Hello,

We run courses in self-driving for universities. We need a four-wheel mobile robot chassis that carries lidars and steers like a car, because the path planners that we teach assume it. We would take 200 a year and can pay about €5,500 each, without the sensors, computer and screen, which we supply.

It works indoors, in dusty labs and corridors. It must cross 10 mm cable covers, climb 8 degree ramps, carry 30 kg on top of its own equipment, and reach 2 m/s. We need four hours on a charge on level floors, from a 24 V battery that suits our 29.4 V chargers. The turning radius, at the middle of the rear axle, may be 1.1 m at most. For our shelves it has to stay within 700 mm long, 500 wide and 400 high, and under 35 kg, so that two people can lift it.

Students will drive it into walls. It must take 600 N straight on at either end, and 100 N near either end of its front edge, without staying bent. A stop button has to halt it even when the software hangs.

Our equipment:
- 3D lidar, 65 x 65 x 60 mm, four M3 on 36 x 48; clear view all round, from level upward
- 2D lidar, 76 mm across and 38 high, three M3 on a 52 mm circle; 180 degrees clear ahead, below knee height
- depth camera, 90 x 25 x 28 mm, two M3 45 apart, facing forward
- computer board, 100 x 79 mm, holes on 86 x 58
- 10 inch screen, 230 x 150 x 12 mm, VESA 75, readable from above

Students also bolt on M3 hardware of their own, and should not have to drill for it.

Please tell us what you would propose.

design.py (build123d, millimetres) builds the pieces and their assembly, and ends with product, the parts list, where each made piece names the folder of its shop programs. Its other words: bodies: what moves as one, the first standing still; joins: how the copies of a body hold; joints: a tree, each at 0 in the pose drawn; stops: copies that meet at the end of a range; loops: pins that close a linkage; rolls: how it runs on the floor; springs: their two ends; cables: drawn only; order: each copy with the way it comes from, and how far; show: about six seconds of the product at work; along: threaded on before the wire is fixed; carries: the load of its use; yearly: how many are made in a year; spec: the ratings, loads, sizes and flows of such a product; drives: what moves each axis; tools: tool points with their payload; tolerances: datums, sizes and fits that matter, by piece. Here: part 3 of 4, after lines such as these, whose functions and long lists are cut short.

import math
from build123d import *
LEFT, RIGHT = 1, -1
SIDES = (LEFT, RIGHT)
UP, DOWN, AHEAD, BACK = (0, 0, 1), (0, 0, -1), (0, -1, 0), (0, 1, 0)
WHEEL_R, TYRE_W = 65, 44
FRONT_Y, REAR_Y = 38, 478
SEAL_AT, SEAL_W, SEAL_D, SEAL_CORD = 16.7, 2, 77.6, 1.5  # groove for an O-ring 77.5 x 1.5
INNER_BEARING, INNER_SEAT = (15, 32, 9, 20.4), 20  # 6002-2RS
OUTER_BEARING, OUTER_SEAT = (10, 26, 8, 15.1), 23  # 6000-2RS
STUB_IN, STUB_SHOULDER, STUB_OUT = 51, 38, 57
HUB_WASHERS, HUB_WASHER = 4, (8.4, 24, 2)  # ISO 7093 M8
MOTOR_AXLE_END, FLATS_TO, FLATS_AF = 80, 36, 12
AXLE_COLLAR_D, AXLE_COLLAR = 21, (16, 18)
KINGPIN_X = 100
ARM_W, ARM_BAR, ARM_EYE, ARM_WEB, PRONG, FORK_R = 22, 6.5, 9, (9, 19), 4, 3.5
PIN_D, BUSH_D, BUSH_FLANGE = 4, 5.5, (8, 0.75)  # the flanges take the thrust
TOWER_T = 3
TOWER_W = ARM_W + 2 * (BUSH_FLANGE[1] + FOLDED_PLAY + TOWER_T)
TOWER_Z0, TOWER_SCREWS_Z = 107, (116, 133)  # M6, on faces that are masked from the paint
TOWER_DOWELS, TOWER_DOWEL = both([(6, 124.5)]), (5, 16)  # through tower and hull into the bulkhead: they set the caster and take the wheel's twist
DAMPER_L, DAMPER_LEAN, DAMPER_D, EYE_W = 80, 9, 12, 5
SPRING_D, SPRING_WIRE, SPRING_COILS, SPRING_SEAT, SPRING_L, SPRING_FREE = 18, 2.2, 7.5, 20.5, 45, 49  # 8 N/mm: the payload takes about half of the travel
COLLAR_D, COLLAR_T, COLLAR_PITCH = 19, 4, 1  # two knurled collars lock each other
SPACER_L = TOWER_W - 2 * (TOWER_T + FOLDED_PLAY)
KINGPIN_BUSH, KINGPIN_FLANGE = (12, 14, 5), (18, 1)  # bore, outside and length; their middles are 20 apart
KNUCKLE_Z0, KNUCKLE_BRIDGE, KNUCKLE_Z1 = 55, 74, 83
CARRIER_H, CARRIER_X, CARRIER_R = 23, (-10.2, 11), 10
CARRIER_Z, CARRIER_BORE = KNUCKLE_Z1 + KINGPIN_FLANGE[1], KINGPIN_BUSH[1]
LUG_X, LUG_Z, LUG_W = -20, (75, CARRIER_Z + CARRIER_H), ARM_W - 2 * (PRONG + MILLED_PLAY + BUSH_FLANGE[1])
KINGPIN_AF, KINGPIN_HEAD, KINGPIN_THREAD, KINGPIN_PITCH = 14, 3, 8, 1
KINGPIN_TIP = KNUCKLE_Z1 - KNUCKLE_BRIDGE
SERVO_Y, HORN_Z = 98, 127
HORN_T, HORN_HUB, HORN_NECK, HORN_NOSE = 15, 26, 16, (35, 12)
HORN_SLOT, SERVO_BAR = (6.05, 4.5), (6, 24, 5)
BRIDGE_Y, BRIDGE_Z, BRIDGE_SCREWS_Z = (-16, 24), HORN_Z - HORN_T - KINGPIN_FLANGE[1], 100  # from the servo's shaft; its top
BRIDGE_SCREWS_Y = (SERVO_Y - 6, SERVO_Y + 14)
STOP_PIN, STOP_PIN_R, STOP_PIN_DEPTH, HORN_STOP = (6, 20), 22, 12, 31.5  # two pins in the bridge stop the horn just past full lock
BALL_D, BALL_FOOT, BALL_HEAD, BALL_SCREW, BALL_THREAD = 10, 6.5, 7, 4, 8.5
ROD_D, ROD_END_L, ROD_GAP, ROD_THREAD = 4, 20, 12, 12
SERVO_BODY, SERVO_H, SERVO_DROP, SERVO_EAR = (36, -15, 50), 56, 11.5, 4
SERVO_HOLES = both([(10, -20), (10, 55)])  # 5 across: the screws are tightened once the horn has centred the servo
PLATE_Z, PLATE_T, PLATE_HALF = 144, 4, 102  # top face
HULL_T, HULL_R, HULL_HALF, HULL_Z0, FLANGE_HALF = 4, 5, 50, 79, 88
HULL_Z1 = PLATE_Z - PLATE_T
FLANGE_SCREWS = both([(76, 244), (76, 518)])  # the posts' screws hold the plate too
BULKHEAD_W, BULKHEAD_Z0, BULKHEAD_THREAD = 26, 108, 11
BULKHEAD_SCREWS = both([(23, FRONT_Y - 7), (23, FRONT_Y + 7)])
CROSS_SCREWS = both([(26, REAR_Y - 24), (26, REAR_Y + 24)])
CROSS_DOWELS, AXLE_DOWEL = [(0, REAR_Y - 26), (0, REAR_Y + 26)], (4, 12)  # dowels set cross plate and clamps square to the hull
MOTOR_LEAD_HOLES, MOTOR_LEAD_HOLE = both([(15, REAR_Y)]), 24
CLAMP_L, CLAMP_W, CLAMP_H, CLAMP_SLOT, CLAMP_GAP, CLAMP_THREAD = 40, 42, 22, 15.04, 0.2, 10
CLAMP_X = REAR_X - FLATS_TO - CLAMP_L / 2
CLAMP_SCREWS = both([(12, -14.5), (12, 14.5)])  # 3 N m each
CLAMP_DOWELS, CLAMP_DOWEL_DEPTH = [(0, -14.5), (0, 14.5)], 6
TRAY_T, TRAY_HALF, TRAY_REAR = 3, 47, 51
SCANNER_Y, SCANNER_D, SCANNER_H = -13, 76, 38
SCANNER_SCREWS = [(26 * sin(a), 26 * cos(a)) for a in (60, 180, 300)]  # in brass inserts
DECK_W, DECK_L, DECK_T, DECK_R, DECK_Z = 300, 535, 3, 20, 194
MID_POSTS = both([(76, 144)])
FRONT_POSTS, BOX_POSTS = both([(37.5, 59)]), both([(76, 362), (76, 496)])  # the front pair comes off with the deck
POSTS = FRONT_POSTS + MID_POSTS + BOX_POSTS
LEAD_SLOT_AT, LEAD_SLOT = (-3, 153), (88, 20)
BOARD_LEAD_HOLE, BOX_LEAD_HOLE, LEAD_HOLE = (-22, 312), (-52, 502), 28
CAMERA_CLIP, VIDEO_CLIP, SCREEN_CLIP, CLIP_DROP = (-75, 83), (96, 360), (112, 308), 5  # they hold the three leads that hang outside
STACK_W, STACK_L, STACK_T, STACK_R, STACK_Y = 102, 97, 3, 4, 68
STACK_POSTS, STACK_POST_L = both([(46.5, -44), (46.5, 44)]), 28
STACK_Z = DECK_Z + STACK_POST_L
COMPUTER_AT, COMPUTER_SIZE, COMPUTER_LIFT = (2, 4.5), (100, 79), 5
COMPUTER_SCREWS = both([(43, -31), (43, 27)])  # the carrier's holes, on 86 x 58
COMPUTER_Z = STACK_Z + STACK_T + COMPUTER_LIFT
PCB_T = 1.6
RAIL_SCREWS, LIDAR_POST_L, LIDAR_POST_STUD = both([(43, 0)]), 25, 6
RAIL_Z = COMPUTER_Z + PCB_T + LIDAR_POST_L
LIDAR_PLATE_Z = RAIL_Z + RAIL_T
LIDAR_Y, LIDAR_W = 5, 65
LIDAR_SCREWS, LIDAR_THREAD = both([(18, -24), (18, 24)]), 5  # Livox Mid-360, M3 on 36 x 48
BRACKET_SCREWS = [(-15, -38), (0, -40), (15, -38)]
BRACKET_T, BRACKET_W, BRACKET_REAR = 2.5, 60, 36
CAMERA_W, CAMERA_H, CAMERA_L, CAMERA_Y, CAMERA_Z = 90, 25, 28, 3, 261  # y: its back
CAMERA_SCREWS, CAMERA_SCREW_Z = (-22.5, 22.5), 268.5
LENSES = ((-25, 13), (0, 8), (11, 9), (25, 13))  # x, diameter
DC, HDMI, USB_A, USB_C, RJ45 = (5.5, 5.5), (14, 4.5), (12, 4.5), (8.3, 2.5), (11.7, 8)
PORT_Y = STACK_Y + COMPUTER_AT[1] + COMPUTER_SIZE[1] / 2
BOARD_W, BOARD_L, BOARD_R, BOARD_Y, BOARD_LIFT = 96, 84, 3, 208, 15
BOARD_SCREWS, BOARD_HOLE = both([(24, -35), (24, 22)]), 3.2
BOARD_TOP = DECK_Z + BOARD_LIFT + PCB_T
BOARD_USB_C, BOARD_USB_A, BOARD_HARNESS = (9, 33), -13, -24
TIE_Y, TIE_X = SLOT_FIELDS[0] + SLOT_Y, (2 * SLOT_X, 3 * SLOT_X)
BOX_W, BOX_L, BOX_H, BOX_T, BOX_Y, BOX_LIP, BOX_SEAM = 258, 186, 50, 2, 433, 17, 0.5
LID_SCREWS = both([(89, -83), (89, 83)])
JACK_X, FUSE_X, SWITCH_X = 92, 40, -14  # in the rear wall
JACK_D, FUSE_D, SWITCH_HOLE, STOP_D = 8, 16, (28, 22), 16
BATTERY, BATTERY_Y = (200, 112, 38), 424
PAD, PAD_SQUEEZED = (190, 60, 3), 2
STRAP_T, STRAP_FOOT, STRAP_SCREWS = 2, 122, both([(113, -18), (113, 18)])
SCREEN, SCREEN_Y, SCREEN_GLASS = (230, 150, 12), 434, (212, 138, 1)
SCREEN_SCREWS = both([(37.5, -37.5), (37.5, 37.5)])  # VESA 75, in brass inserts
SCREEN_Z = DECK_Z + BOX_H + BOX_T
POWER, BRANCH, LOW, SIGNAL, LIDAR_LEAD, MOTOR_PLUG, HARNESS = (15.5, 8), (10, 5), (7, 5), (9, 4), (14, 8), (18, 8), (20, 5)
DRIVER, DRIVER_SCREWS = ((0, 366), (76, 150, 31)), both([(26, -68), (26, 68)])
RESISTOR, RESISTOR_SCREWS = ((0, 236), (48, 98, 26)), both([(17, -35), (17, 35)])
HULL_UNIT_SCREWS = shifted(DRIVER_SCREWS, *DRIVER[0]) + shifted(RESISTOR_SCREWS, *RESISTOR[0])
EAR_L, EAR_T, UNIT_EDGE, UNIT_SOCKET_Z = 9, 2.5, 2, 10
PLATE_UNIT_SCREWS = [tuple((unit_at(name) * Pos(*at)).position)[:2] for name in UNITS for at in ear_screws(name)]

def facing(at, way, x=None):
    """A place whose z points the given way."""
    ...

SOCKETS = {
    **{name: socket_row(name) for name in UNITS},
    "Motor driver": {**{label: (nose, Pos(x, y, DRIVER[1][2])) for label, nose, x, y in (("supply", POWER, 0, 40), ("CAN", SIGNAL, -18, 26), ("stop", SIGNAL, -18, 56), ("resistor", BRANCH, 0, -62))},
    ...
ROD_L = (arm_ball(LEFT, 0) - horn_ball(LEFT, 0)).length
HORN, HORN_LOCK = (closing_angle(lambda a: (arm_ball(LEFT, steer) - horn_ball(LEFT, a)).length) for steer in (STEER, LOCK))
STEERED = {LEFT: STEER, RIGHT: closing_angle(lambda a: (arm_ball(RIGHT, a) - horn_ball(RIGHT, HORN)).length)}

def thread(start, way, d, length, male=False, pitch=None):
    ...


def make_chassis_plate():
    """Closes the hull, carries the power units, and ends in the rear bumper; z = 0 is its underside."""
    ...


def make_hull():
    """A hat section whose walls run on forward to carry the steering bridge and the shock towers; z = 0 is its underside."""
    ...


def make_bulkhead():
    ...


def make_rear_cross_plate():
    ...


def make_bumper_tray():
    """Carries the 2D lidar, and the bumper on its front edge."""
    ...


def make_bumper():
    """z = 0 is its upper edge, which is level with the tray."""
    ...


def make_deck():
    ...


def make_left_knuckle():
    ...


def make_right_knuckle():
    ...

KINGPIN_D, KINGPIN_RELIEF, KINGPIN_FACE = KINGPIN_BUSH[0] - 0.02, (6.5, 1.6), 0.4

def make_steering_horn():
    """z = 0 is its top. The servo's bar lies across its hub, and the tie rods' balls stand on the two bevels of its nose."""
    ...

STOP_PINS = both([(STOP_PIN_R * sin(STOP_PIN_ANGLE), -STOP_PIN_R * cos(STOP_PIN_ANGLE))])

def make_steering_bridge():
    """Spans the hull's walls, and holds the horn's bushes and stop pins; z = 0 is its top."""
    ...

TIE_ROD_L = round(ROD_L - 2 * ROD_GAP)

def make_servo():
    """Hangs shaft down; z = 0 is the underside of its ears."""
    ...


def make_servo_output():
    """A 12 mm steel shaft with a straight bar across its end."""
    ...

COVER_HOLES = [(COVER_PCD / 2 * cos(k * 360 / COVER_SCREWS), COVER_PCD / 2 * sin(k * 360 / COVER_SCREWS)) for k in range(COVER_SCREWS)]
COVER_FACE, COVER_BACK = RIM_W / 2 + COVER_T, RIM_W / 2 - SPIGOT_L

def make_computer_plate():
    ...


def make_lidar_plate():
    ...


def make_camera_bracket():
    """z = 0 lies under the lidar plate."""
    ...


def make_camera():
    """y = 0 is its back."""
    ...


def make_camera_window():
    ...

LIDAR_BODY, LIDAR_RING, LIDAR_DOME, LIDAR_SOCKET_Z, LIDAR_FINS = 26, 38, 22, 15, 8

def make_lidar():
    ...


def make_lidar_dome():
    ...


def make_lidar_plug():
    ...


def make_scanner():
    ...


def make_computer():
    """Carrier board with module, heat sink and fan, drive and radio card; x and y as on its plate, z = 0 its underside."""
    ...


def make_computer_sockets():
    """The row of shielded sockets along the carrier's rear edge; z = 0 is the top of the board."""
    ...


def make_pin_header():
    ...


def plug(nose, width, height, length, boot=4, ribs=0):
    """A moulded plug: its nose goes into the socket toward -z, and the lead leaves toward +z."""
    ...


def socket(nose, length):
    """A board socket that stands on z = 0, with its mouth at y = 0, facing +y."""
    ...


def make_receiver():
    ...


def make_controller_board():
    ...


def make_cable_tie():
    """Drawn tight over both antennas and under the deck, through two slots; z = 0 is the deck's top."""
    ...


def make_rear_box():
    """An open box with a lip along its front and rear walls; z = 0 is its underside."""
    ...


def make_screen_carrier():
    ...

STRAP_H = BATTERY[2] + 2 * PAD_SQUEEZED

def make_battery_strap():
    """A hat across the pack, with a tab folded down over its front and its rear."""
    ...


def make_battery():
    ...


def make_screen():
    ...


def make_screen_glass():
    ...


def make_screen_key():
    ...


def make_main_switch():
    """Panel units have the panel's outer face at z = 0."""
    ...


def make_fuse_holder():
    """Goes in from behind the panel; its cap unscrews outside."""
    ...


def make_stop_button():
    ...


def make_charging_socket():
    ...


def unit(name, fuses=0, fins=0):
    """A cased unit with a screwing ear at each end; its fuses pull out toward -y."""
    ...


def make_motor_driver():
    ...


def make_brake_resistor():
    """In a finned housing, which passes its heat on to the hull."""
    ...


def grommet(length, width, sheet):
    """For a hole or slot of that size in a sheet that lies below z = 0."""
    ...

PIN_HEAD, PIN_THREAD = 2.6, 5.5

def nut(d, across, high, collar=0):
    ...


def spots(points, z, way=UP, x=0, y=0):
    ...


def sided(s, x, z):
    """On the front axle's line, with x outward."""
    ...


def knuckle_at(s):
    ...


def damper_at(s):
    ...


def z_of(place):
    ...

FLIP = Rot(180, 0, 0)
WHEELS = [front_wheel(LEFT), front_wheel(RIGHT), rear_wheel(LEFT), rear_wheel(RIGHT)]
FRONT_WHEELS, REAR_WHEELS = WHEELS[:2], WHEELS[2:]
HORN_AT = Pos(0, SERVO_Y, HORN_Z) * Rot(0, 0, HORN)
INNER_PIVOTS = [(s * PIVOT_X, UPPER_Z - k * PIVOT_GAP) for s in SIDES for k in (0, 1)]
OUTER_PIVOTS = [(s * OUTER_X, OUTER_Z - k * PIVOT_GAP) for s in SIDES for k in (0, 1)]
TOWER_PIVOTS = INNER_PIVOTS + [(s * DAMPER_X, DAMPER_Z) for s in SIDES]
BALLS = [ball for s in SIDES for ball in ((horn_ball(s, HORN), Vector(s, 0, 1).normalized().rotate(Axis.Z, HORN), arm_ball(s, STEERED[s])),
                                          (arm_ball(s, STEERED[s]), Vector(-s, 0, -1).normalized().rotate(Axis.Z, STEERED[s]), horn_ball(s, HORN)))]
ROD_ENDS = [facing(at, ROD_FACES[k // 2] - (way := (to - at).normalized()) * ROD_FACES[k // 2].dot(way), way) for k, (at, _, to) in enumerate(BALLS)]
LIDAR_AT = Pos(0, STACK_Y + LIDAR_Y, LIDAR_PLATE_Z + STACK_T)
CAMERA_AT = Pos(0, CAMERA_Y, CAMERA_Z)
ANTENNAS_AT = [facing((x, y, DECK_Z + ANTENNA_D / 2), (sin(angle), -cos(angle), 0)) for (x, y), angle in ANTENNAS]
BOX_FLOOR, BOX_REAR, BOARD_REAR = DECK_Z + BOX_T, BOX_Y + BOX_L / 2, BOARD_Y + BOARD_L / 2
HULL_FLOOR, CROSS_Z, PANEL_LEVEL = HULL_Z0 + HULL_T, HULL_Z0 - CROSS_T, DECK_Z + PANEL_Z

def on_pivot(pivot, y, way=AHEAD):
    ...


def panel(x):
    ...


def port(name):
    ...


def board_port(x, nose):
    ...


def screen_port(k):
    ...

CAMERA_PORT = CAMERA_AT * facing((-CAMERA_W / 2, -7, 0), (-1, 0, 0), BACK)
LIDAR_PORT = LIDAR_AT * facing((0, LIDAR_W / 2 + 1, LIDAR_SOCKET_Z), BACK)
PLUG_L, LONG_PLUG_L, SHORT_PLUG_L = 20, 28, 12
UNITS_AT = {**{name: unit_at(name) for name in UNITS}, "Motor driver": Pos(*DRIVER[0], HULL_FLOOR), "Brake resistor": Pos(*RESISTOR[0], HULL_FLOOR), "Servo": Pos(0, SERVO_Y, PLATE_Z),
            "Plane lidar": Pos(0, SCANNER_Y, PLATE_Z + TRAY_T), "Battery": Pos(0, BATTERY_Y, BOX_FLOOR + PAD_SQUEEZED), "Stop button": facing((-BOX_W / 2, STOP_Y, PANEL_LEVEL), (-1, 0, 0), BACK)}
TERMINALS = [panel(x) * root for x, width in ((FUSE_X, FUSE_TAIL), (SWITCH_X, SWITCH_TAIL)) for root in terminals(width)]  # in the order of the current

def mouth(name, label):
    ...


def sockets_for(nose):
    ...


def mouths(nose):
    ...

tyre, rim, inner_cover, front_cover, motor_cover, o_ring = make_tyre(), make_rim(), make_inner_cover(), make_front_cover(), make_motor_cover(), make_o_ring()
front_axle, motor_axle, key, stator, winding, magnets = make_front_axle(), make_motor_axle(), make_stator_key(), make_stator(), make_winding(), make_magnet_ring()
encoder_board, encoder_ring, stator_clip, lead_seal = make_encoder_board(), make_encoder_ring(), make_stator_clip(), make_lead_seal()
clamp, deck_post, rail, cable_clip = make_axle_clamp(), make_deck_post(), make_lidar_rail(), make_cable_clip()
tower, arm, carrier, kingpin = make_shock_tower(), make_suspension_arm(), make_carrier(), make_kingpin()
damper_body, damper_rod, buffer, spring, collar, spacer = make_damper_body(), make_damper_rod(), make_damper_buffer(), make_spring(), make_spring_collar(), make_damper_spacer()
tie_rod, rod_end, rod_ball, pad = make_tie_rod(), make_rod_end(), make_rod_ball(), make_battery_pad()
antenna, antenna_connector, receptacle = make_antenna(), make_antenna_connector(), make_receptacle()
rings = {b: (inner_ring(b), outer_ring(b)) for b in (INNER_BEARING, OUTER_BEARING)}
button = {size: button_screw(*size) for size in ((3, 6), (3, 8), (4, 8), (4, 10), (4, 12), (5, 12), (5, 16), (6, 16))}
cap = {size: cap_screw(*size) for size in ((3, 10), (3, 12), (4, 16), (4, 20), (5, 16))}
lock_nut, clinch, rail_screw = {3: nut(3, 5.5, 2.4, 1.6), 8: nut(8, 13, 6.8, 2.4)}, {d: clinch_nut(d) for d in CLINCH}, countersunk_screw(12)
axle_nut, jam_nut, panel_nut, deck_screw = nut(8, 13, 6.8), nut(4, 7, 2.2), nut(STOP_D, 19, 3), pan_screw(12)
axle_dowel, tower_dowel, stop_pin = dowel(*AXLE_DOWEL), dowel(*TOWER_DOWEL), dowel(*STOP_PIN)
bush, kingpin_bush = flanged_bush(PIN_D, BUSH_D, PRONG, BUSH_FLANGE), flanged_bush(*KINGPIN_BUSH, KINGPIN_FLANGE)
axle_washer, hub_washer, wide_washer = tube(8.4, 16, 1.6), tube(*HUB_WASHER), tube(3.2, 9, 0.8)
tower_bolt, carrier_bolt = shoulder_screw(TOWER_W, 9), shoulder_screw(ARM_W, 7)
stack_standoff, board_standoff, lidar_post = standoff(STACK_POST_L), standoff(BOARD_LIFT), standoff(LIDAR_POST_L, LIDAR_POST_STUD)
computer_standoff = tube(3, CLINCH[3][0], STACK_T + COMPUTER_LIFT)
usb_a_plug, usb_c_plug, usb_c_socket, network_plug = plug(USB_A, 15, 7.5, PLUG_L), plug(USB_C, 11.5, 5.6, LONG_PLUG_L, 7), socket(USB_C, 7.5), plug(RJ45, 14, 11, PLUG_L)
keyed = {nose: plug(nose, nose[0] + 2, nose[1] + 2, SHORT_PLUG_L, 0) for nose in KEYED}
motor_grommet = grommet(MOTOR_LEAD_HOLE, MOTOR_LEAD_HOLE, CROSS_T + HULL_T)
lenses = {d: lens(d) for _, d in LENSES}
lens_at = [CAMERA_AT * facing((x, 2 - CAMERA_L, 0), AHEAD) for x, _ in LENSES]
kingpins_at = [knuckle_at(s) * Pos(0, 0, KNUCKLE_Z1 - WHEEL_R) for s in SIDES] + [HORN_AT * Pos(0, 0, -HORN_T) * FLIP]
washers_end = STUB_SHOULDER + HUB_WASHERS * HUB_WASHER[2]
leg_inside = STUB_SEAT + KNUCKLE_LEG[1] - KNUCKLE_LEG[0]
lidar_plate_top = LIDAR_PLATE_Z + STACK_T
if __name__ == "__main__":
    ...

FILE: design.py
    assembly = Compound(children=[
        Pos(0, 0, HULL_Z0) * make_hull(),  # Hull-1
        Pos(0, 0, HULL_Z1) * make_chassis_plate(),  # Chassis plate-1
        Pos(0, FRONT_Y, BULKHEAD_Z0) * make_bulkhead(),  # Bulkhead-1
        Pos(0, 0, PLATE_Z) * make_bumper_tray(),  # Bumper tray-1
        Pos(0, 0, PLATE_Z + TRAY_T) * make_bumper(),  # Bumper-1
        Pos(0, REAR_Y, CROSS_Z) * make_rear_cross_plate(),  # Rear cross plate-1
        *[p * axle_dowel for p in spots(CROSS_DOWELS, CROSS_Z)],  # Cross plate dowel
        *[Pos(s * CLAMP_X, REAR_Y, CROSS_Z - CLAMP_GAP) * clamp for s in SIDES],  # Axle clamp
        *[p * axle_dowel for s in SIDES for p in spots(CLAMP_DOWELS, CROSS_Z - CLAMP_GAP - CLAMP_DOWEL_DEPTH, x=s * CLAMP_X, y=REAR_Y)],  # Clamp dowel
        *[p * cap[5, 16] for s in SIDES for p in spots(CLAMP_SCREWS, HULL_Z0, x=s * CLAMP_X, y=REAR_Y)],  # Clamp screw
        *[p * button[5, 12] for p in spots(FLANGE_SCREWS, PLATE_Z)],  # Frame screw
        *[p * clinch[5] for p in spots(FLANGE_SCREWS, HULL_Z1 - HULL_T, DOWN)],  # Frame nut
        *[p * button[5, 12] for p in spots(CROSS_SCREWS, HULL_FLOOR)],  # Cross plate screw
        *[p * button[5, 16] for p in spots(BULKHEAD_SCREWS, PLATE_Z + TRAY_T)],  # Tray screw
        *[p * deck_post for p in spots(POSTS, PLATE_Z)],  # Deck post
        *[p * button[4, 12] for p in spots(FRONT_POSTS, HULL_Z1, DOWN)],  # Front post screw
        *[p * cap[4, 16] for p in spots(MID_POSTS + BOX_POSTS, HULL_Z1 - HULL_T, DOWN)],  # Post screw
        Pos(0, 0, DECK_Z - DECK_T) * make_deck(),  # Deck-1
        *[p * button[4, 12] for p in spots(FRONT_POSTS, DECK_Z)],  # Front deck screw
        *[p * deck_screw for p in spots(MID_POSTS, DECK_Z) + spots(BOX_POSTS, BOX_FLOOR)],  # Deck screw

        *[Pos(w.position) * Rot(0, 0, steer) * Rot(0, 90, 0) * tyre for w, steer in zip(WHEELS, (*STEERED.values(), 0, 0))],  # Tyre
        *[w * rim for w in WHEELS],  # Rim
        *[w * FLIP * inner_cover for w in WHEELS],  # Inner cover
        *[w * front_cover for w in FRONT_WHEELS],  # Front cover
        *[w * motor_cover for w in REAR_WHEELS],  # Motor cover
        *[w * end * Pos(0, 0, SEAL_AT) * o_ring for w in WHEELS for end in (FLIP, Pos())],  # Cover seal
        *[w * end * Pos(x, y, COVER_FACE) * button[3, 8] for w in WHEELS for end in (FLIP, Pos()) for x, y in COVER_HOLES],  # Cover screw
        *[w * FLIP * Pos(0, 0, INNER_SEAT) * rings[INNER_BEARING][0] for w in WHEELS],  # Inboard bearing inner ring
        *[w * FLIP * Pos(0, 0, INNER_SEAT) * rings[INNER_BEARING][1] for w in WHEELS],  # Inboard bearing outer ring
        *[w * Pos(0, 0, OUTER_SEAT) * rings[OUTER_BEARING][0] for w in WHEELS],  # Outboard bearing inner ring
        *[w * Pos(0, 0, OUTER_SEAT) * rings[OUTER_BEARING][1] for w in WHEELS],  # Outboard bearing outer ring
        *[w * front_axle for w in FRONT_WHEELS],  # Front axle
        *[w * Pos(0, 0, STUB_SHOULDER + k * HUB_WASHER[2]) * hub_washer for w in FRONT_WHEELS for k in range(HUB_WASHERS)],  # Hub washer
        *[w * end * axle_washer for w in FRONT_WHEELS for end in (Pos(0, 0, washers_end), FLIP * Pos(0, 0, leg_inside))],  # Axle washer
        *[w * Pos(0, 0, washers_end + 1.6) * axle_nut for w in FRONT_WHEELS],  # Axle nut
        *[w * FLIP * Pos(0, 0, leg_inside + 1.6) * lock_nut[8] for w in FRONT_WHEELS],  # Knuckle nut
        *[w * motor_axle for w in REAR_WHEELS],  # Motor axle
        *[w * key for w in REAR_WHEELS],  # Stator key
        *[w * stator_clip for w in REAR_WHEELS],  # Stator clip

        *[w * Pos(0, 0, -MOTOR_AXLE_END) * lead_seal for w in REAR_WHEELS],  # Lead seal
        *[w * stator for w in REAR_WHEELS],  # Stator
        *[w * winding for w in REAR_WHEELS],  # Stator winding
        *[w * magnets for w in REAR_WHEELS],  # Magnet ring
        *[w * Pos(0, 0, AXLE_COLLAR[1]) * encoder_board for w in REAR_WHEELS],  # Encoder board
        *[w * Pos(0, 0, OUTER_SEAT) * FLIP * encoder_ring for w in REAR_WHEELS],  # Encoder ring

        *[sided(s, HULL_HALF, TOWER_Z0) * tower for s in SIDES],  # Shock tower
        *[facing((s * (HULL_HALF + TOWER_T), FRONT_Y, z), (s, 0, 0)) * button[6, 16] for s in SIDES for z in TOWER_SCREWS_Z],  # Tower screw
        *[facing((s * (HULL_HALF + TOWER_T), FRONT_Y + y, z), (-s, 0, 0)) * tower_dowel for s in SIDES for y, z in TOWER_DOWELS],  # Tower dowel
        *[facing((x, FRONT_Y, z), AHEAD, (u - x, 0, w - z)) * arm for (x, z), (u, w) in zip(INNER_PIVOTS, OUTER_PIVOTS)],  # Suspension arm
        *[on_pivot(p, k * (ARM_W / 2 + BUSH_FLANGE[1]), (0, -k, 0)) * bush for p in INNER_PIVOTS for k in (-1, 1)],  # Arm bush
        *[sided(s, KINGPIN_X, CARRIER_Z) * carrier for s in SIDES],  # Carrier
        *[on_pivot(p, k * (LUG_W / 2 + BUSH_FLANGE[1]), (0, -k, 0)) * bush for p in OUTER_PIVOTS for k in (-1, 1)],  # Carrier bush
        *[on_pivot(p, -TOWER_W / 2) * tower_bolt for p in TOWER_PIVOTS],  # Tower bolt
        *[on_pivot(p, TOWER_W / 2, BACK) * lock_nut[3] for p in TOWER_PIVOTS],  # Tower nut
        *[on_pivot(p, -ARM_W / 2) * carrier_bolt for p in OUTER_PIVOTS],  # Carrier bolt
        *[on_pivot(p, ARM_W / 2, BACK) * lock_nut[3] for p in OUTER_PIVOTS],  # Carrier nut
        *[at * end * kingpin_bush for at in kingpins_at for end in (Pos(), Pos(0, 0, CARRIER_H + 2 * KINGPIN_FLANGE[1]) * FLIP)],  # Kingpin bush
        *[at * kingpin for at in kingpins_at],  # Kingpin
        knuckle_at(LEFT) * make_left_knuckle(),  # Left knuckle-1
        knuckle_at(RIGHT) * make_right_knuckle(),  # Right knuckle-1
        *[damper_at(s) * damper_body for s in SIDES],  # Damper body
        *[damper_at(s) * damper_rod for s in SIDES],  # Damper rod
        *[damper_at(s) * buffer for s in SIDES],  # Damper buffer
        *[damper_at(s) * Pos(0, 0, SPRING_SEAT) * spring for s in SIDES],  # Spring
        *[damper_at(s) * Pos(0, 0, SPRING_SEAT + SPRING_L + k * COLLAR_T) * collar for s in SIDES for k in (0, 1)],  # Spring collar
        *[on_pivot(p, -SPACER_L / 2, BACK) * spacer for p in TOWER_PIVOTS[4:]],  # Damper spacer

        UNITS_AT["Servo"] * make_servo(),  # Servo-1
        UNITS_AT["Servo"] * Rot(0, 0, HORN) * make_servo_output(),  # Servo output-1
        *[p * button[4, 8] for p in spots(SERVO_HOLES, PLATE_Z + SERVO_EAR, y=SERVO_Y)],  # Servo screw
        Pos(0, SERVO_Y, BRIDGE_Z) * make_steering_bridge(),  # Steering bridge-1
        *[facing((s * HULL_HALF, y, BRIDGE_SCREWS_Z), (s, 0, 0)) * button[5, 12] for s in SIDES for y in BRIDGE_SCREWS_Y],  # Bridge screw
        *[p * stop_pin for p in spots(STOP_PINS, BRIDGE_Z - STOP_PIN_DEPTH, y=SERVO_Y)],  # Stop pin
        HORN_AT * make_steering_horn(),  # Steering horn-1
        *[facing(at, head) * rod_ball for at, head, _ in BALLS],  # Rod ball
        *[facing(at + head * BALL_HEAD, head) * cap[4, 20] for at, head, _ in BALLS],  # Ball screw
        *[end * rod_end for end in ROD_ENDS],  # Rod end
        *[end * facing((ROD_END_L, 0, 0), (1, 0, 0)) * jam_nut for end in ROD_ENDS],  # Rod nut
        *[end * facing(((ROD_L - TIE_ROD_L) / 2, 0, 0), (1, 0, 0)) * tie_rod for end in ROD_ENDS[::2]],  # Tie rod

        UNITS_AT["Plane lidar"] * make_scanner(),  # Plane lidar-1
        *[p * button[3, 8] for p in spots(SCANNER_SCREWS, PLATE_Z, DOWN, y=SCANNER_Y) + spots(LIDAR_SCREWS, LIDAR_PLATE_Z - 0.8, DOWN, y=STACK_Y + LIDAR_Y)],  # Lidar screw
        *[p * stack_standoff for p in spots(STACK_POSTS, DECK_Z, y=STACK_Y)],  # Stack standoff
        *[p * button[3, 8] for p in spots(STACK_POSTS, DECK_Z - DECK_T, DOWN, y=STACK_Y) + spots(STACK_POSTS, STACK_Z + STACK_T, y=STACK_Y)],  # Stack screw
        Pos(0, STACK_Y, STACK_Z) * make_computer_plate(),  # Computer plate-1
        *[p * computer_standoff for p in spots(COMPUTER_SCREWS, STACK_Z, y=STACK_Y)],  # Computer standoff
        Pos(0, STACK_Y, COMPUTER_Z) * make_computer(),  # Computer-1
        Pos(0, STACK_Y, COMPUTER_Z + PCB_T) * make_computer_sockets(),  # Computer sockets-1
        Pos(49.5, STACK_Y - 4, COMPUTER_Z + PCB_T) * make_pin_header(),  # Computer header-1
        Pos(31, PORT_Y - COMPUTER_SIZE[1], COMPUTER_Z + PCB_T) * Rot(0, 0, 180) * socket(USB_C, 7.5),  # Computer service port-1
        *[p * lidar_post for p in spots(COMPUTER_SCREWS, COMPUTER_Z + PCB_T, y=STACK_Y)],  # Lidar post
        *[p * rail for p in spots(RAIL_SCREWS, RAIL_Z, y=STACK_Y)],  # Lidar rail
        *[p * rail_screw for p in spots(COMPUTER_SCREWS, LIDAR_PLATE_Z, y=STACK_Y)],  # Rail screw
        Pos(0, STACK_Y, LIDAR_PLATE_Z) * make_lidar_plate(),  # Lidar plate-1
        *[p * wide_washer for p in spots(RAIL_SCREWS + BRACKET_SCREWS, lidar_plate_top, y=STACK_Y) + spots(LIDAR_SCREWS, LIDAR_PLATE_Z, DOWN, y=STACK_Y + LIDAR_Y)],  # Plate washer
        *[p * cap[3, 10] for p in spots(RAIL_SCREWS, lidar_plate_top + 0.8, y=STACK_Y)],  # Lidar plate screw
        *[p * cap[3, 12] for p in spots(BRACKET_SCREWS, lidar_plate_top + 0.8, y=STACK_Y)],  # Bracket screw
        *[p * lock_nut[3] for p in spots(BRACKET_SCREWS, LIDAR_PLATE_Z - BRACKET_T, DOWN, y=STACK_Y)],  # Bracket nut
        LIDAR_AT * make_lidar(),  # Dome lidar-1
        LIDAR_AT * Pos(0, 0, LIDAR_RING) * make_lidar_dome(),  # Lidar dome-1
        LIDAR_PORT * make_lidar_plug(),  # Lidar plug-1
        Pos(0, 0, LIDAR_PLATE_Z) * make_camera_bracket(),  # Camera bracket-1
        CAMERA_AT * make_camera(),  # Depth camera-1
        CAMERA_AT * make_camera_window(),  # Camera window-1
        *[lens_at[k] * lenses[LENSES[k][1]] for k in (0, 3)],  # Stereo lens
        lens_at[1] * lenses[LENSES[1][1]],  # Projector lens-1
        lens_at[2] * lenses[LENSES[2][1]],  # Colour lens-1
        *[facing((x, CAMERA_Y + BRACKET_T, CAMERA_SCREW_Z), BACK) * button[3, 6] for x in CAMERA_SCREWS],  # Camera screw
        CAMERA_PORT * plug(USB_C, 11.5, 6.5, PLUG_L, 7, ribs=3),  # Camera plug-1
        port("supply") * plug(DC, 9, 9, PLUG_L),  # Supply plug-1
        port("screen") * plug(HDMI, 18, 7.5, PLUG_L),  # Video plug-1
        *[p * usb_a_plug for p in mouths(USB_A) + [port(name) for name in ("camera", "hub", "controller")]],  # USB-A plug
        *[p * network_plug for p in mouths(RJ45) + [port("lidar")]],  # Network plug

        *[p * board_standoff for p in spots(BOARD_SCREWS, DECK_Z, y=BOARD_Y)],  # Board standoff
        *[p * button[3, 8] for p in spots(BOARD_SCREWS, DECK_Z - DECK_T, DOWN, y=BOARD_Y) + spots(BOARD_SCREWS, BOARD_TOP, y=BOARD_Y)],  # Board screw
        Pos(0, BOARD_Y, BOARD_TOP - PCB_T) * make_controller_board(),  # Controller board-1
        *[Pos(x, BOARD_REAR, BOARD_TOP) * usb_c_socket for x in BOARD_USB_C],  # USB-C socket
        Pos(BOARD_W / 2, BOARD_Y + BOARD_USB_A, BOARD_TOP) * Rot(0, 0, -90) * socket(USB_A, 14),  # USB-A socket-1
        Pos(BOARD_HARNESS, BOARD_REAR, BOARD_TOP) * socket(HARNESS, 11.5),  # Harness socket-1
        facing((BOARD_W / 2, BOARD_Y + BOARD_USB_A, BOARD_TOP + 1.6 + USB_A[1] / 2), (1, 0, 0), BACK) * make_receiver(),  # Gamepad receiver-1
        *[p * usb_c_plug for p in [board_port(x, USB_C) for x in BOARD_USB_C] + [screen_port(1)]],  # USB-C plug
        board_port(BOARD_HARNESS, HARNESS) * plug(HARNESS, 21, 7, SHORT_PLUG_L, 0),  # Harness plug-1
        *[p * antenna for p in ANTENNAS_AT],  # Antenna
        *[p * antenna_connector for p in ANTENNAS_AT],  # Antenna connector
        Pos(0, TIE_Y, DECK_Z) * make_cable_tie(),  # Cable tie-1

        Pos(0, BOX_Y, DECK_Z) * make_rear_box(),  # Rear box-1
        *[p * clinch[3] for p in spots(LID_SCREWS, DECK_Z + BOX_H - BOX_T, DOWN, y=BOX_Y)],  # Clinch nut
        Pos(0, BOX_Y, DECK_Z + BOX_H) * make_screen_carrier(),  # Screen carrier-1
        *[p * button[3, 6] for p in spots(LID_SCREWS, SCREEN_Z, y=BOX_Y)],  # Lid screw
        Pos(0, SCREEN_Y, SCREEN_Z) * make_screen(),  # Screen-1
        Pos(0, SCREEN_Y, SCREEN_Z + SCREEN[2]) * make_screen_glass(),  # Screen glass-1
        facing((0, SCREEN_Y - SCREEN[1] / 2, SCREEN_Z + SCREEN[2] / 2), AHEAD) * make_screen_key(),  # Screen key-1
        *[p * button[4, 8] for p in spots(SCREEN_SCREWS, SCREEN_Z - BOX_T, DOWN, y=SCREEN_Y)],  # Screen screw
        screen_port(0) * plug(HDMI, 18, 8, LONG_PLUG_L, 9, ribs=4),  # Screen plug-1
        *[Pos(0, BATTERY_Y, BOX_FLOOR + z) * pad for z in (0, STRAP_H - PAD[2])],  # Battery pad
        UNITS_AT["Battery"] * make_battery(),  # Battery-1
        Pos(0, BATTERY_Y, BOX_FLOOR) * make_battery_strap(),  # Battery strap-1
        *[p * button[4, 10] for p in spots(STRAP_SCREWS, BOX_FLOOR + STRAP_T, y=BATTERY_Y)],  # Strap screw
        *[p * clinch[4] for p in spots(STRAP_SCREWS, DECK_Z - DECK_T, DOWN, y=BATTERY_Y)],  # Strap nut
        panel(SWITCH_X) * make_main_switch(),  # Main switch-1
        panel(FUSE_X) * make_fuse_holder(),  # Fuse holder-1
        panel(FUSE_X) * panel_nut,  # Fuse holder nut-1
        *[p * receptacle for p in TERMINALS],  # Receptacle
        UNITS_AT["Stop button"] * make_stop_button(),  # Stop button-1
        UNITS_AT["Stop button"] * Pos(0, 0, -BOX_T) * FLIP * panel_nut,  # Stop button nut-1
        panel(JACK_X) * make_charging_socket(),  # Charging socket-1
        panel(JACK_X) * Pos(0, 0, -BOX_T) * FLIP * nut(JACK_D, 11, 2),  # Charging socket nut-1

        UNITS_AT["Motor driver"] * make_motor_driver(),  # Motor driver-1
        UNITS_AT["Brake resistor"] * make_brake_resistor(),  # Brake resistor-1
        *[p * button[4, 10] for p in spots(HULL_UNIT_SCREWS, HULL_Z0, DOWN)],  # Hull unit screw
        UNITS_AT["Fuse block"] * unit("Fuse block", fuses=3),  # Fuse block-1
        UNITS_AT["Converter"] * unit("Converter", fins=7),  # Converter-1
        UNITS_AT["Branch fuse block"] * unit("Branch fuse block", fuses=4),  # Branch fuse block-1
        UNITS_AT["Lidar junction"] * unit("Lidar junction"),  # Lidar junction-1
        UNITS_AT["USB hub"] * unit("USB hub"),  # USB hub-1
        UNITS_AT["Stop relay"] * unit("Stop relay"),  # Stop relay-1
        *[p * button[3, 6] for p in spots(PLATE_UNIT_SCREWS, PLATE_Z + EAR_T)],  # Unit screw
        *[p * keyed[POWER] for p in mouths(POWER)],  # Power plug
        *[p * keyed[BRANCH] for p in mouths(BRANCH)],  # Branch plug
        *[p * keyed[LOW] for p in mouths(LOW)],  # Low-voltage plug
        *[p * keyed[SIGNAL] for p in mouths(SIGNAL)],  # Signal plug
        *[p * keyed[MOTOR_PLUG] for p in mouths(MOTOR_PLUG)],  # Motor plug
        mouth("Lidar junction", "lidar") * keyed[LIDAR_LEAD],  # Junction plug-1
        mouth("USB hub", "computer") * plug(USB_C, 11.5, 5.6, PLUG_L),  # Hub plug-1
        *[p * motor_grommet for p in spots(MOTOR_LEAD_HOLES, HULL_FLOOR)],  # Motor grommet
        Pos(*LEAD_SLOT_AT, DECK_Z) * grommet(*LEAD_SLOT, DECK_T),  # Slot grommet-1
        Pos(*BOARD_LEAD_HOLE, DECK_Z) * grommet(LEAD_HOLE, LEAD_HOLE, DECK_T),  # Deck grommet-1
        Pos(*BOX_LEAD_HOLE, BOX_FLOOR) * grommet(LEAD_HOLE, LEAD_HOLE, DECK_T + BOX_T),  # Box grommet-1
        *[Pos(*at, DECK_Z - DECK_T) * Rot(0, 0, turn) * cable_clip for at, turn in ((CAMERA_CLIP, 0), (VIDEO_CLIP, 0), (SCREEN_CLIP, 90))],  # Cable clip
    ])


# ================================================================ the product
def copies(name, *numbers):
    return [f"{name}-{n}" for n in numbers]


def batch(name, count, k=0):
    """The k-th run of so many copies."""
    return copies(name, *range(k * count + 1, (k + 1) * count + 1))


def put(names, way, travel, **more):
    return {"put": [names] if isinstance(names, str) else names, "from": list(way), "travel": travel, **more}


def group(name, *steps):
    return {"group": name, "steps": [{"put": [step]} if isinstance(step, str) else step for step in steps]}


def made(name, material, finish, **more):
    return {name: {"folder": name.lower().replace(" ", "_"), "material": material, "finish": finish, **more}}


def bought(name, what, finish=None, material=None, grams=None, threads=None, **more):
    return {name: {"bought": what, **{k: v for k, v in dict(finish=finish, material=material, grams=grams, threads=threads).items() if v}, **more}}


def holes(points, z, way, d, length):
    return [thread((x, y, z), way, d, length) for x, y in points]


ALU, ALU_SHEET, ALU_HARD = "aluminium 6061-T6", "aluminium 5052-H32", "aluminium 7075-T6"
STAINLESS, STAINLESS_BAR, ALLOY, STRUCTURAL = "stainless steel 304", "stainless steel 303", "alloy steel 42CrMo4", "structural steel S355"
MILD, FREE_CUTTING, BRASS = "mild steel S235", "free-cutting steel 11SMnPb30", "brass C360"
BLACK, ANODISED, PLASTIC, RUBBER, BRIGHT = "#1b1b1c paint", "#202021 anodised aluminium", "#1c1c1d plastic", "black rubber", "stainless steel"
ORIGIN, KNUCKLE_THREAD = [(0, 0)], thread((0, 0, KNUCKLE_Z1 - WHEEL_R), DOWN, KINGPIN_THREAD, KINGPIN_TIP, pitch=KINGPIN_PITCH)
MOTOR = "frameless outer-rotor servo motor 80 x 28, 24 V 150 W, 0.45 N m/A, 4 N m, 10 N m peak, with Hall sensors and thermistor"
ENCODER = "magnetic ring encoder, 1024 lines, 5 V"
DAMPER = "oil damper, 61 to 81.5 mm between its eyes, threaded body, with rubber buffer"
SERVO = "brushless steering servo 65 x 36 x 56, 18-32 V, 8 N m continuous, 12 N m peak at 4 A, steel gears 350:1, clutch that slips at 14 N m, encoder on its output"
POLYMER_BUSH = "fibre-filled polymer plain bearing with flange, 150 MPa, "
ROD_END = "rod end M4 with high-angle ball, 4 mm bore"
LIDAR = "Livox Mid-360 lidar, 9-27 V 6.5 W"
CAMERA = "stereo depth camera 90 x 25, USB-C 5 V 2.5 W"
COMPUTER = "Jetson Orin NX 16 GB computer on carrier with fan, drive and radio card, 12 V 25 W"
DISPLAY = "10.1 inch 1080p screen, USB-C 5 V 5 W"
ANTENNA = "2.4/5 GHz rod antenna with SMA pigtail"

pieces = {
    **made("Hull", MILD, BLACK),
    **made("Chassis plate", MILD, BLACK),
    **made("Bulkhead", MILD, "blackened steel"),
    **made("Steering bridge", ALU, ANODISED),
    **made("Bumper tray", STRUCTURAL, BLACK),
    **made("Bumper", STRUCTURAL, BLACK),
    **made("Rear cross plate", MILD, "blackened steel"),
    **made("Axle clamp", MILD, "blackened steel"),
    **made("Deck post", FREE_CUTTING, "blackened steel"),
    **made("Deck", ALU, ANODISED),
    **made("Rim", MILD, "blackened steel"),
    **made("Inner cover", ALU, ANODISED),
    **made("Front cover", ALU, ANODISED),
    **made("Motor cover", ALU, ANODISED),
    **made("Front axle", ALLOY, "zinc steel"),
    **made("Motor axle", ALLOY, "blackened steel"),
    **made("Shock tower", STAINLESS, BLACK),
    **made("Suspension arm", ALU_HARD, ANODISED),
    **made("Carrier", ALU_HARD, ANODISED),
    **made("Kingpin", ALLOY, "blackened steel", threads=[thread((0, 0, -KINGPIN_TIP), UP, KINGPIN_THREAD, KINGPIN_TIP - KINGPIN_RELIEF[1], True, KINGPIN_PITCH)]),
    **made("Left knuckle", ALLOY, "blackened steel", threads=[KNUCKLE_THREAD]),
    **made("Right knuckle", ALLOY, "blackened steel", threads=[KNUCKLE_THREAD]),
    **made("Spring", "spring steel", "chrome"),
    **made("Spring collar", ALU, "aluminium"),
    **made("Damper spacer", BRASS, "nickel"),
    **made("Steering horn", ALU_HARD, ANODISED, threads=[thread((0, 0, -HORN_T), UP, KINGPIN_THREAD, HORN_T - HORN_SLOT[1], pitch=KINGPIN_PITCH)]),
    **made("Tie rod", STAINLESS_BAR, BRIGHT),
    **made("Computer plate", ALU, ANODISED),
    **made("Lidar plate", ALU, ANODISED),
    **made("Lidar rail", ALU, ANODISED),
    **made("Camera bracket", ALU_SHEET, ANODISED),
    **made("Controller board", "FR4", "#15151a plastic"),
    **made("Rear box", ALU_SHEET, ANODISED),
    **made("Screen carrier", ALU, ANODISED),
    **made("Battery strap", STAINLESS, BRIGHT),
    **made("Battery pad", "foam", "black foam"),

    **bought("Tyre", "solid tyre 130 x 44 for a 98 rim", RUBBER, "rubber NR"),
    **bought("Cover seal", "ORING 77.5x1.5"),
    **bought("Inboard bearing inner ring", "BEARING 6002"),
    **bought("Inboard bearing outer ring", "BEARING 6002"),
    **bought("Outboard bearing inner ring", "BEARING 6000"),
    **bought("Outboard bearing outer ring", "BEARING 6000"),
    **bought("Kingpin bush", POLYMER_BUSH + "12x14x5", "dark grey plastic", "PPS-GF40"),
    **bought("Stator", MOTOR, "steel", "electrical steel M400-50A", 430),
    **bought("Stator winding", MOTOR, "copper", "copper", 210),
    **bought("Magnet ring", MOTOR, "nickel", "mild steel S235", 215),
    **bought("Stator key", "parallel key DIN 6885 A 5x5x12", "steel", "steel C45"),
    **bought("Stator clip", "circlip DIN 471 18x1.2", "blackened steel", "spring steel", flexible=True),
    **bought("Lead seal", "sealing sleeve for a 5 mm lead in a 6.5 hole", RUBBER, "rubber EPDM"),
    **bought("Encoder board", ENCODER, "green plastic", "FR4", 6),
    **bought("Encoder ring", ENCODER, "dark grey plastic", "PA6", 4),
    **bought("Arm bush", POLYMER_BUSH + "4x5.5x4", "dark grey plastic", "PPS-GF40"),
    **bought("Carrier bush", POLYMER_BUSH + "4x5.5x4", "dark grey plastic", "PPS-GF40"),
    **bought("Damper body", DAMPER, "aluminium", ALU, 14, [thread((0, 0, DAMPER_L - 7), DOWN, DAMPER_D, 22, True, COLLAR_PITCH)]),
    **bought("Damper rod", DAMPER, "aluminium", STAINLESS, 10),
    **bought("Damper buffer", DAMPER, RUBBER, "rubber NBR"),
    **bought("Servo", SERVO, "#2a2a2c paint", ALU, 355),
    **bought("Servo output", SERVO, "steel", ALLOY, 25),
    **bought("Rod end", ROD_END, "#1c9fd0 paint", ALU, 3, [thread((ROD_END_L, 0, 0), (-1, 0, 0), ROD_D, ROD_END_L - ROD_GAP + 1.5)]),
    **bought("Rod ball", ROD_END, "steel", "stainless steel 420", 4),
    **bought("Plane lidar", "2D lidar, 25 m, USB 5 V 2 W", "#0b0b0c plastic", "PC", 200, holes(SCANNER_SCREWS, 0, UP, 3, 7)),
    **bought("Dome lidar", LIDAR, "#8e8f8a paint", "aluminium A380", 245, holes(LIDAR_SCREWS, 0, UP, 3, LIDAR_THREAD) + [thread((0, LIDAR_W / 2 + 8, LIDAR_SOCKET_Z), AHEAD, 12, 8, True, 1)]),
    **bought("Lidar dome", LIDAR, "#0a1820 plastic", "PC", 20),
    **bought("Lidar plug", "M12 cable plug, 12 poles, A-coded", PLASTIC, "PA6", 18, [thread((0, 0, 0), UP, 12, 7, False, 1)]),
    **bought("Depth camera", CAMERA, "#333334 paint", ALU, 88, [thread((x, 0, CAMERA_SCREW_Z - CAMERA_Z), AHEAD, 3, 6) for x in CAMERA_SCREWS]),
    **bought("Camera window", CAMERA, "#08090a plastic", "glass", 7),
    **bought("Stereo lens", CAMERA, "#2c3534 plastic", "glass"),
    **bought("Projector lens", CAMERA, "#2c3534 plastic", "glass"),
    **bought("Colour lens", CAMERA, "#2c3534 plastic", "glass"),
    **bought("Computer", COMPUTER, "#161718 plastic", "FR4", 150),
    **bought("Computer sockets", COMPUTER, "nickel", "brass C260", 20),
    **bought("Computer header", COMPUTER, "tin", "brass C260", 4),
    **bought("Computer service port", COMPUTER, "nickel", "brass C260", 1),
    **bought("Screen", DISPLAY, PLASTIC, "ABS", 420, holes(SCREEN_SCREWS, 0, UP, 4, 7)),
    **bought("Screen glass", DISPLAY, "#d9cfd8 plastic", "glass", 150),
    **bought("Screen key", DISPLAY, "grey plastic", "ABS"),
    **bought("Antenna", ANTENNA, PLASTIC, "ABS", 9),
    **bought("Antenna connector", ANTENNA, "brass", "brass C360"),
    **bought("Cable tie", "cable tie 2.5 x 100", PLASTIC, "PA6", flexible=True),
    **bought("Gamepad receiver", "2.4 GHz gamepad receiver, USB-A 5 V", "#c9c9c4 plastic", "ABS", 3),
    **bought("USB-A socket", "USB-A board socket", "nickel", "brass C260", 2),
    **bought("USB-C socket", "USB-C board socket", "nickel", "brass C260", 1),
    **bought("Harness socket", "keyed board socket, 8 poles, 2.5 mm, 3 A", PLASTIC, "PA6", 2),
    **bought("Harness plug", "keyed cable plug, 8 poles, 2.5 mm, 3 A", PLASTIC, "PA6", 2),
    **bought("USB-A plug", "USB-A cable plug", PLASTIC, "PVC", 5),
    **bought("USB-C plug", "USB-C cable plug", "#9a9a98 paint", "PVC", 4),
    **bought("Camera plug", "USB-C cable plug, short", PLASTIC, "PVC", 3),
    **bought("Hub plug", "USB-C cable plug, short", PLASTIC, "PVC", 3),
    **bought("Supply plug", "DC cable plug 5.5 x 2.5, 5 A", PLASTIC, "PVC", 4),
    **bought("Video plug", "HDMI cable plug, short", PLASTIC, "PVC", 6),
    **bought("Screen plug", "HDMI cable plug", PLASTIC, "PVC", 7),
    **bought("Network plug", "RJ45 cable plug", PLASTIC, "PC", 4),
    **bought("Motor plug", "keyed hybrid crimp plug, 3 x 30 A and 8 signal poles", "yellow plastic", "PA6", 6),
    **bought("Power plug", "keyed cable plug, 2 x 45 A", "yellow plastic", "PA6", 5),
    **bought("Branch plug", "keyed cable plug, 2 x 15 A", "yellow plastic", "PA6", 2),
    **bought("Low-voltage plug", "keyed cable plug, 2 x 7 A", "white plastic", "PA6", 1),
    **bought("Signal plug", "keyed cable plug, 4 poles, 2 mm, 2 A", "white plastic", "PA6", 1),
    **bought("Junction plug", "keyed cable plug, 12 poles, 2 mm, 2 A", PLASTIC, "PA6", 2),
    **bought("Receptacle", "insulated flat receptacle 9.5 x 1.2, 50 A", "yellow plastic", "PA6", 2),
    **bought("Battery", "lithium battery pack 7S5P, 24 V 17.5 Ah, with thermistor, common-port protection board for 45 A out and 10 A in, and a charging socket fused at 5 A", "#4a120e plastic", "PVC", 2050),
    **bought("Main switch", "snap-in rocker switch 40 A 24 V DC", PLASTIC, "PA6", 20),
    **bought("Fuse holder", "panel fuse holder with fuse 40 A", PLASTIC, "PBT-GF30", 20, [thread((0, 0, 5), DOWN, FUSE_D, 5 + BOX_T, True, 1)]),
    **bought("Fuse holder nut", "panel nut M16x1", "nickel", "brass C360", None, [thread((0, 0, 0), UP, FUSE_D, 3, False, 1)]),
    **bought("Stop button", "latching emergency stop button 16 mm, 2 NC, 24 V 3 A", "#c0281e plastic", "PA6", 25, [thread((0, 0, 0), DOWN, STOP_D, 10, True, 1)]),
    **bought("Stop button nut", "panel nut M16x1", "nickel", "brass C360", None, [thread((0, 0, 0), UP, STOP_D, 3, False, 1)]),
    **bought("Charging socket", "JACK 5.5x2.1"),
    **bought("Charging socket nut", "panel nut M8x1", "nickel", "brass C360", None, [thread((0, 0, 0), UP, JACK_D, 2, False, 1)]),
    **bought("Motor driver", "two-channel hub servo driver, 20-36 V, 2 x 15 A, 30 A peak, supply limited to 25 A, CAN, quick-stop input, brake chopper set to 31 V, shorts the windings when off",
             "#2a2a2c paint", ALU, 520, holes(DRIVER_SCREWS, 0, UP, 4, 8)),
    **bought("Brake resistor", "aluminium-housed brake resistor 3.3 ohm 150 W with thermal switch", "aluminium", "aluminium 6063-T6", 240, holes(RESISTOR_SCREWS, 0, UP, 4, 8)),
    **bought("Converter", "potted DC converter 18-36 V to 12 V 6 A", "aluminium", "aluminium A380", 130),
    **bought("Fuse block", "fuse block 32 V 50 A with mini blade fuses of 5, 5 and 30 A", "grey plastic", "PA6", 45),
    **bought("Branch fuse block", "fuse block 32 V 10 A with mini blade fuses of 4, 2, 2 and 1 A", "grey plastic", "PA6", 35),
    **bought("Lidar junction", "lidar breakout for 12 V and Ethernet", PLASTIC, "ABS", 30),
    **bought("USB hub", "USB hub, 4 ports, powered from 12 V", PLASTIC, "ABS", 45),
    **bought("Stop relay", "off-delay relay 3 s, coil 24 V, contacts 40 A and 10 A, and a signal contact", PLASTIC, "PA6", 80),
    **bought("Motor grommet", "split grommet for a 24 hole in 12 mm", RUBBER, "rubber EPDM"),
    **bought("Slot grommet", "oblong grommet 88 x 20", RUBBER, "rubber EPDM"),
    **bought("Deck grommet", "grommet for a 28 hole in 3 mm", RUBBER, "rubber EPDM"),
    **bought("Box grommet", "grommet for a 28 hole in 5 mm", RUBBER, "rubber EPDM"),
    **bought("Cable clip", "self-adhesive cable clip for 4 to 5 mm", PLASTIC, "PA6"),

    **bought("Stack standoff", "hexagon standoff M3 x 28", BLACK, ALU, None, holes(ORIGIN, 0, UP, 3, 9) + holes(ORIGIN, STACK_POST_L, DOWN, 3, 9)),
    **bought("Board standoff", "hexagon standoff M3 x 15", BLACK, ALU, None, holes(ORIGIN, 0, UP, 3, BOARD_LIFT)),
    **bought("Lidar post", "hexagon standoff M3 x 25 with stud", BLACK, "free-cutting steel 11SMnPb30", None,
             holes(ORIGIN, LIDAR_POST_L, DOWN, 3, 9) + [thread((0, 0, 0), DOWN, 3, LIDAR_POST_STUD, True)]),

    **bought("Tower bolt", "wide-head shoulder screw 4 x 30, M3", BRIGHT, "alloy steel 42CrMo4", None, [thread((0, 0, -TOWER_W), DOWN, 3, PIN_THREAD, True)]),
    **bought("Carrier bolt", "shoulder screw 4 x 22, M3", BRIGHT, "alloy steel 42CrMo4", None, [thread((0, 0, -ARM_W), DOWN, 3, PIN_THREAD, True)]),
    **bought("Hub washer", "large washer ISO 7093 M8", "zinc steel", "mild steel S235"),
    **bought("Plate washer", "large washer ISO 7093 M3", BRIGHT, STAINLESS),
    **{name: {"bought": what, "finish": BRIGHT} for name, what in {
        "Deck screw": "ISO7045 M4x12", "Lidar plate screw": "ISO4762 M3x10", "Bracket screw": "ISO4762 M3x12", "Camera screw": "ISO7380 M3x6", "Board screw": "ISO7380 M3x8",
        "Lid screw": "ISO7380 M3x6", "Strap screw": "ISO7380 M4x10"}.items()},
    # Screws in tapped holes, the kingpins and the outer axle nuts are set with medium thread-locking compound.
    **{name: {"bought": what} for name, what in {
        "Clamp screw": "ISO4762 M5x16", "Frame screw": "ISO7380 M5x12", "Frame nut": "CLINCH M5", "Cross plate screw": "ISO7380 M5x12", "Tray screw": "ISO7380 M5x16", "Front post screw": "ISO7380 M4x12",
        "Front deck screw": "ISO7380 M4x12", "Post screw": "ISO4762 M4x16", "Cover screw": "ISO7380 M3x8", "Axle washer": "ISO7089 M8", "Axle nut": "ISO4032 M8", "Knuckle nut": "ISO7040 M8",
        "Tower screw": "ISO7380 M6x16", "Tower nut": "ISO10511 M3", "Carrier nut": "ISO10511 M3", "Servo screw": "ISO7380 M4x8", "Bridge screw": "ISO7380 M5x12", "Ball screw": "ISO4762 M4x20",
        "Rod nut": "ISO4035 M4", "Tower dowel": "ISO2338 5x16", "Cross plate dowel": "ISO2338 4x12", "Clamp dowel": "ISO2338 4x12", "Stop pin": "ISO2338 6x20",
        "Lidar screw": "ISO7380 M3x8", "Stack screw": "ISO7380 M3x8", "Computer standoff": "STANDOFF M3x8", "Rail screw": "ISO10642 M3x12", "Bracket nut": "ISO10511 M3", "Clinch nut": "CLINCH M3",
        "Screen screw": "ISO7380 M4x8", "Strap nut": "CLINCH M4", "Hull unit screw": "ISO7380 M4x10", "Unit screw": "ISO7380 M3x6"}.items()},
}

bodies, joints, loops, stops, springs, joins = {"frame": ["Hull-1"]}, [], [], [], [], []
PLUG_NAMES = {POWER: "Power plug", BRANCH: "Branch plug", LOW: "Low-voltage plug", SIGNAL: "Signal plug", MOTOR_PLUG: "Motor plug", LIDAR_LEAD: "Junction plug", USB_A: "USB-A plug", USB_C: "Hub plug",
              RJ45: "Network plug"}
UNIT_PLUGS = {socket_name: f"{name}-{n}" for nose, name in PLUG_NAMES.items() for n, socket_name in enumerate(sockets_for(nose), 1)}


def joint(name, kind, on, moves, at, axis, **more):
    joints.append({"name": name, "type": kind, "on": on, "moves": moves, "at": list(at), "axis": list(axis), **more})


def plug_in(*names):
    """The steps that put their plugs into these units."""
    return [put(UNIT_PLUGS[name, label], z_of(mouth(name, label)), 8) for name in names for label in SOCKETS[name]]


def through_box(names, last):
    """Down into the open box, back under its lip, and then the last move, given from its place outward."""
    return {"put": names, "path": [list(last), [0, -25, 0], [0, 0, 50]]}


def bolt_up(kind, n):
    return put(f"{kind} bolt-{n}", AHEAD, 40), put(f"{kind} nut-{n}", BACK, 7)


def wheel_parts(k, cover_name):
    n = k + 1
    return [f"Tyre-{n}", f"Rim-{n}", f"Inner cover-{n}", cover_name, f"Inboard bearing outer ring-{n}", f"Outboard bearing outer ring-{n}", *batch("Cover seal", 2, k), *batch("Cover screw", 12, k)]


def wheel_steps(k, cover_name, axle, *motor):
    """Bearings and seals go into the covers, and the covers close the rim on the axle."""
    n, out = k + 1, z_of(WHEELS[k])
    return [group(f"inner cover {n}", f"Inner cover-{n}", put([f"Inboard bearing outer ring-{n}", f"Inboard bearing inner ring-{n}"], out, 20), put(f"Cover seal-{2 * n - 1}", out, 8)),
            group(f"outer cover {n}", cover_name, put([f"Outboard bearing outer ring-{n}", f"Outboard bearing inner ring-{n}"], -out, 22), put(f"Cover seal-{2 * n}", -out, 8),
                  *([put(f"Encoder ring-{k - 1}", -out, 15)] if motor else [])),
            group(f"wheel {n}", f"Rim-{n}", put(f"Tyre-{n}", out, 50), *motor, put(f"@inner cover {n}", -out, 20), put(batch("Cover screw", 6, 2 * k), -out, 15), put(axle, out, 120),
                  put(f"@outer cover {n}", out, 50), put(batch("Cover screw", 6, 2 * k + 1), out, 15))]


bodies["horn"] = ["Steering horn-1", "Servo output-1", "Kingpin-3", *copies("Rod ball", 1, 3), *copies("Ball screw", 1, 3)]
RIGHT_LOCK, STRAIGHT, LEFT_LOCK = (round(HORN + k * HORN_LOCK, 1) for k in (1, 0, -1))
STEERING_ENDS = [round(HORN + k * HORN_STOP, 1) for k in (-1, 1)]
joint("steering", "hinge", "frame", "horn", (0, SERVO_Y, HORN_Z), DOWN, range=STEERING_ENDS)
stops += [{"joint": "steering", "at": end, "between": ["Steering horn-1", pin]} for end, pin in zip(STEERING_ENDS, batch("Stop pin", 2))]
front_steps, rear_steps = [], []
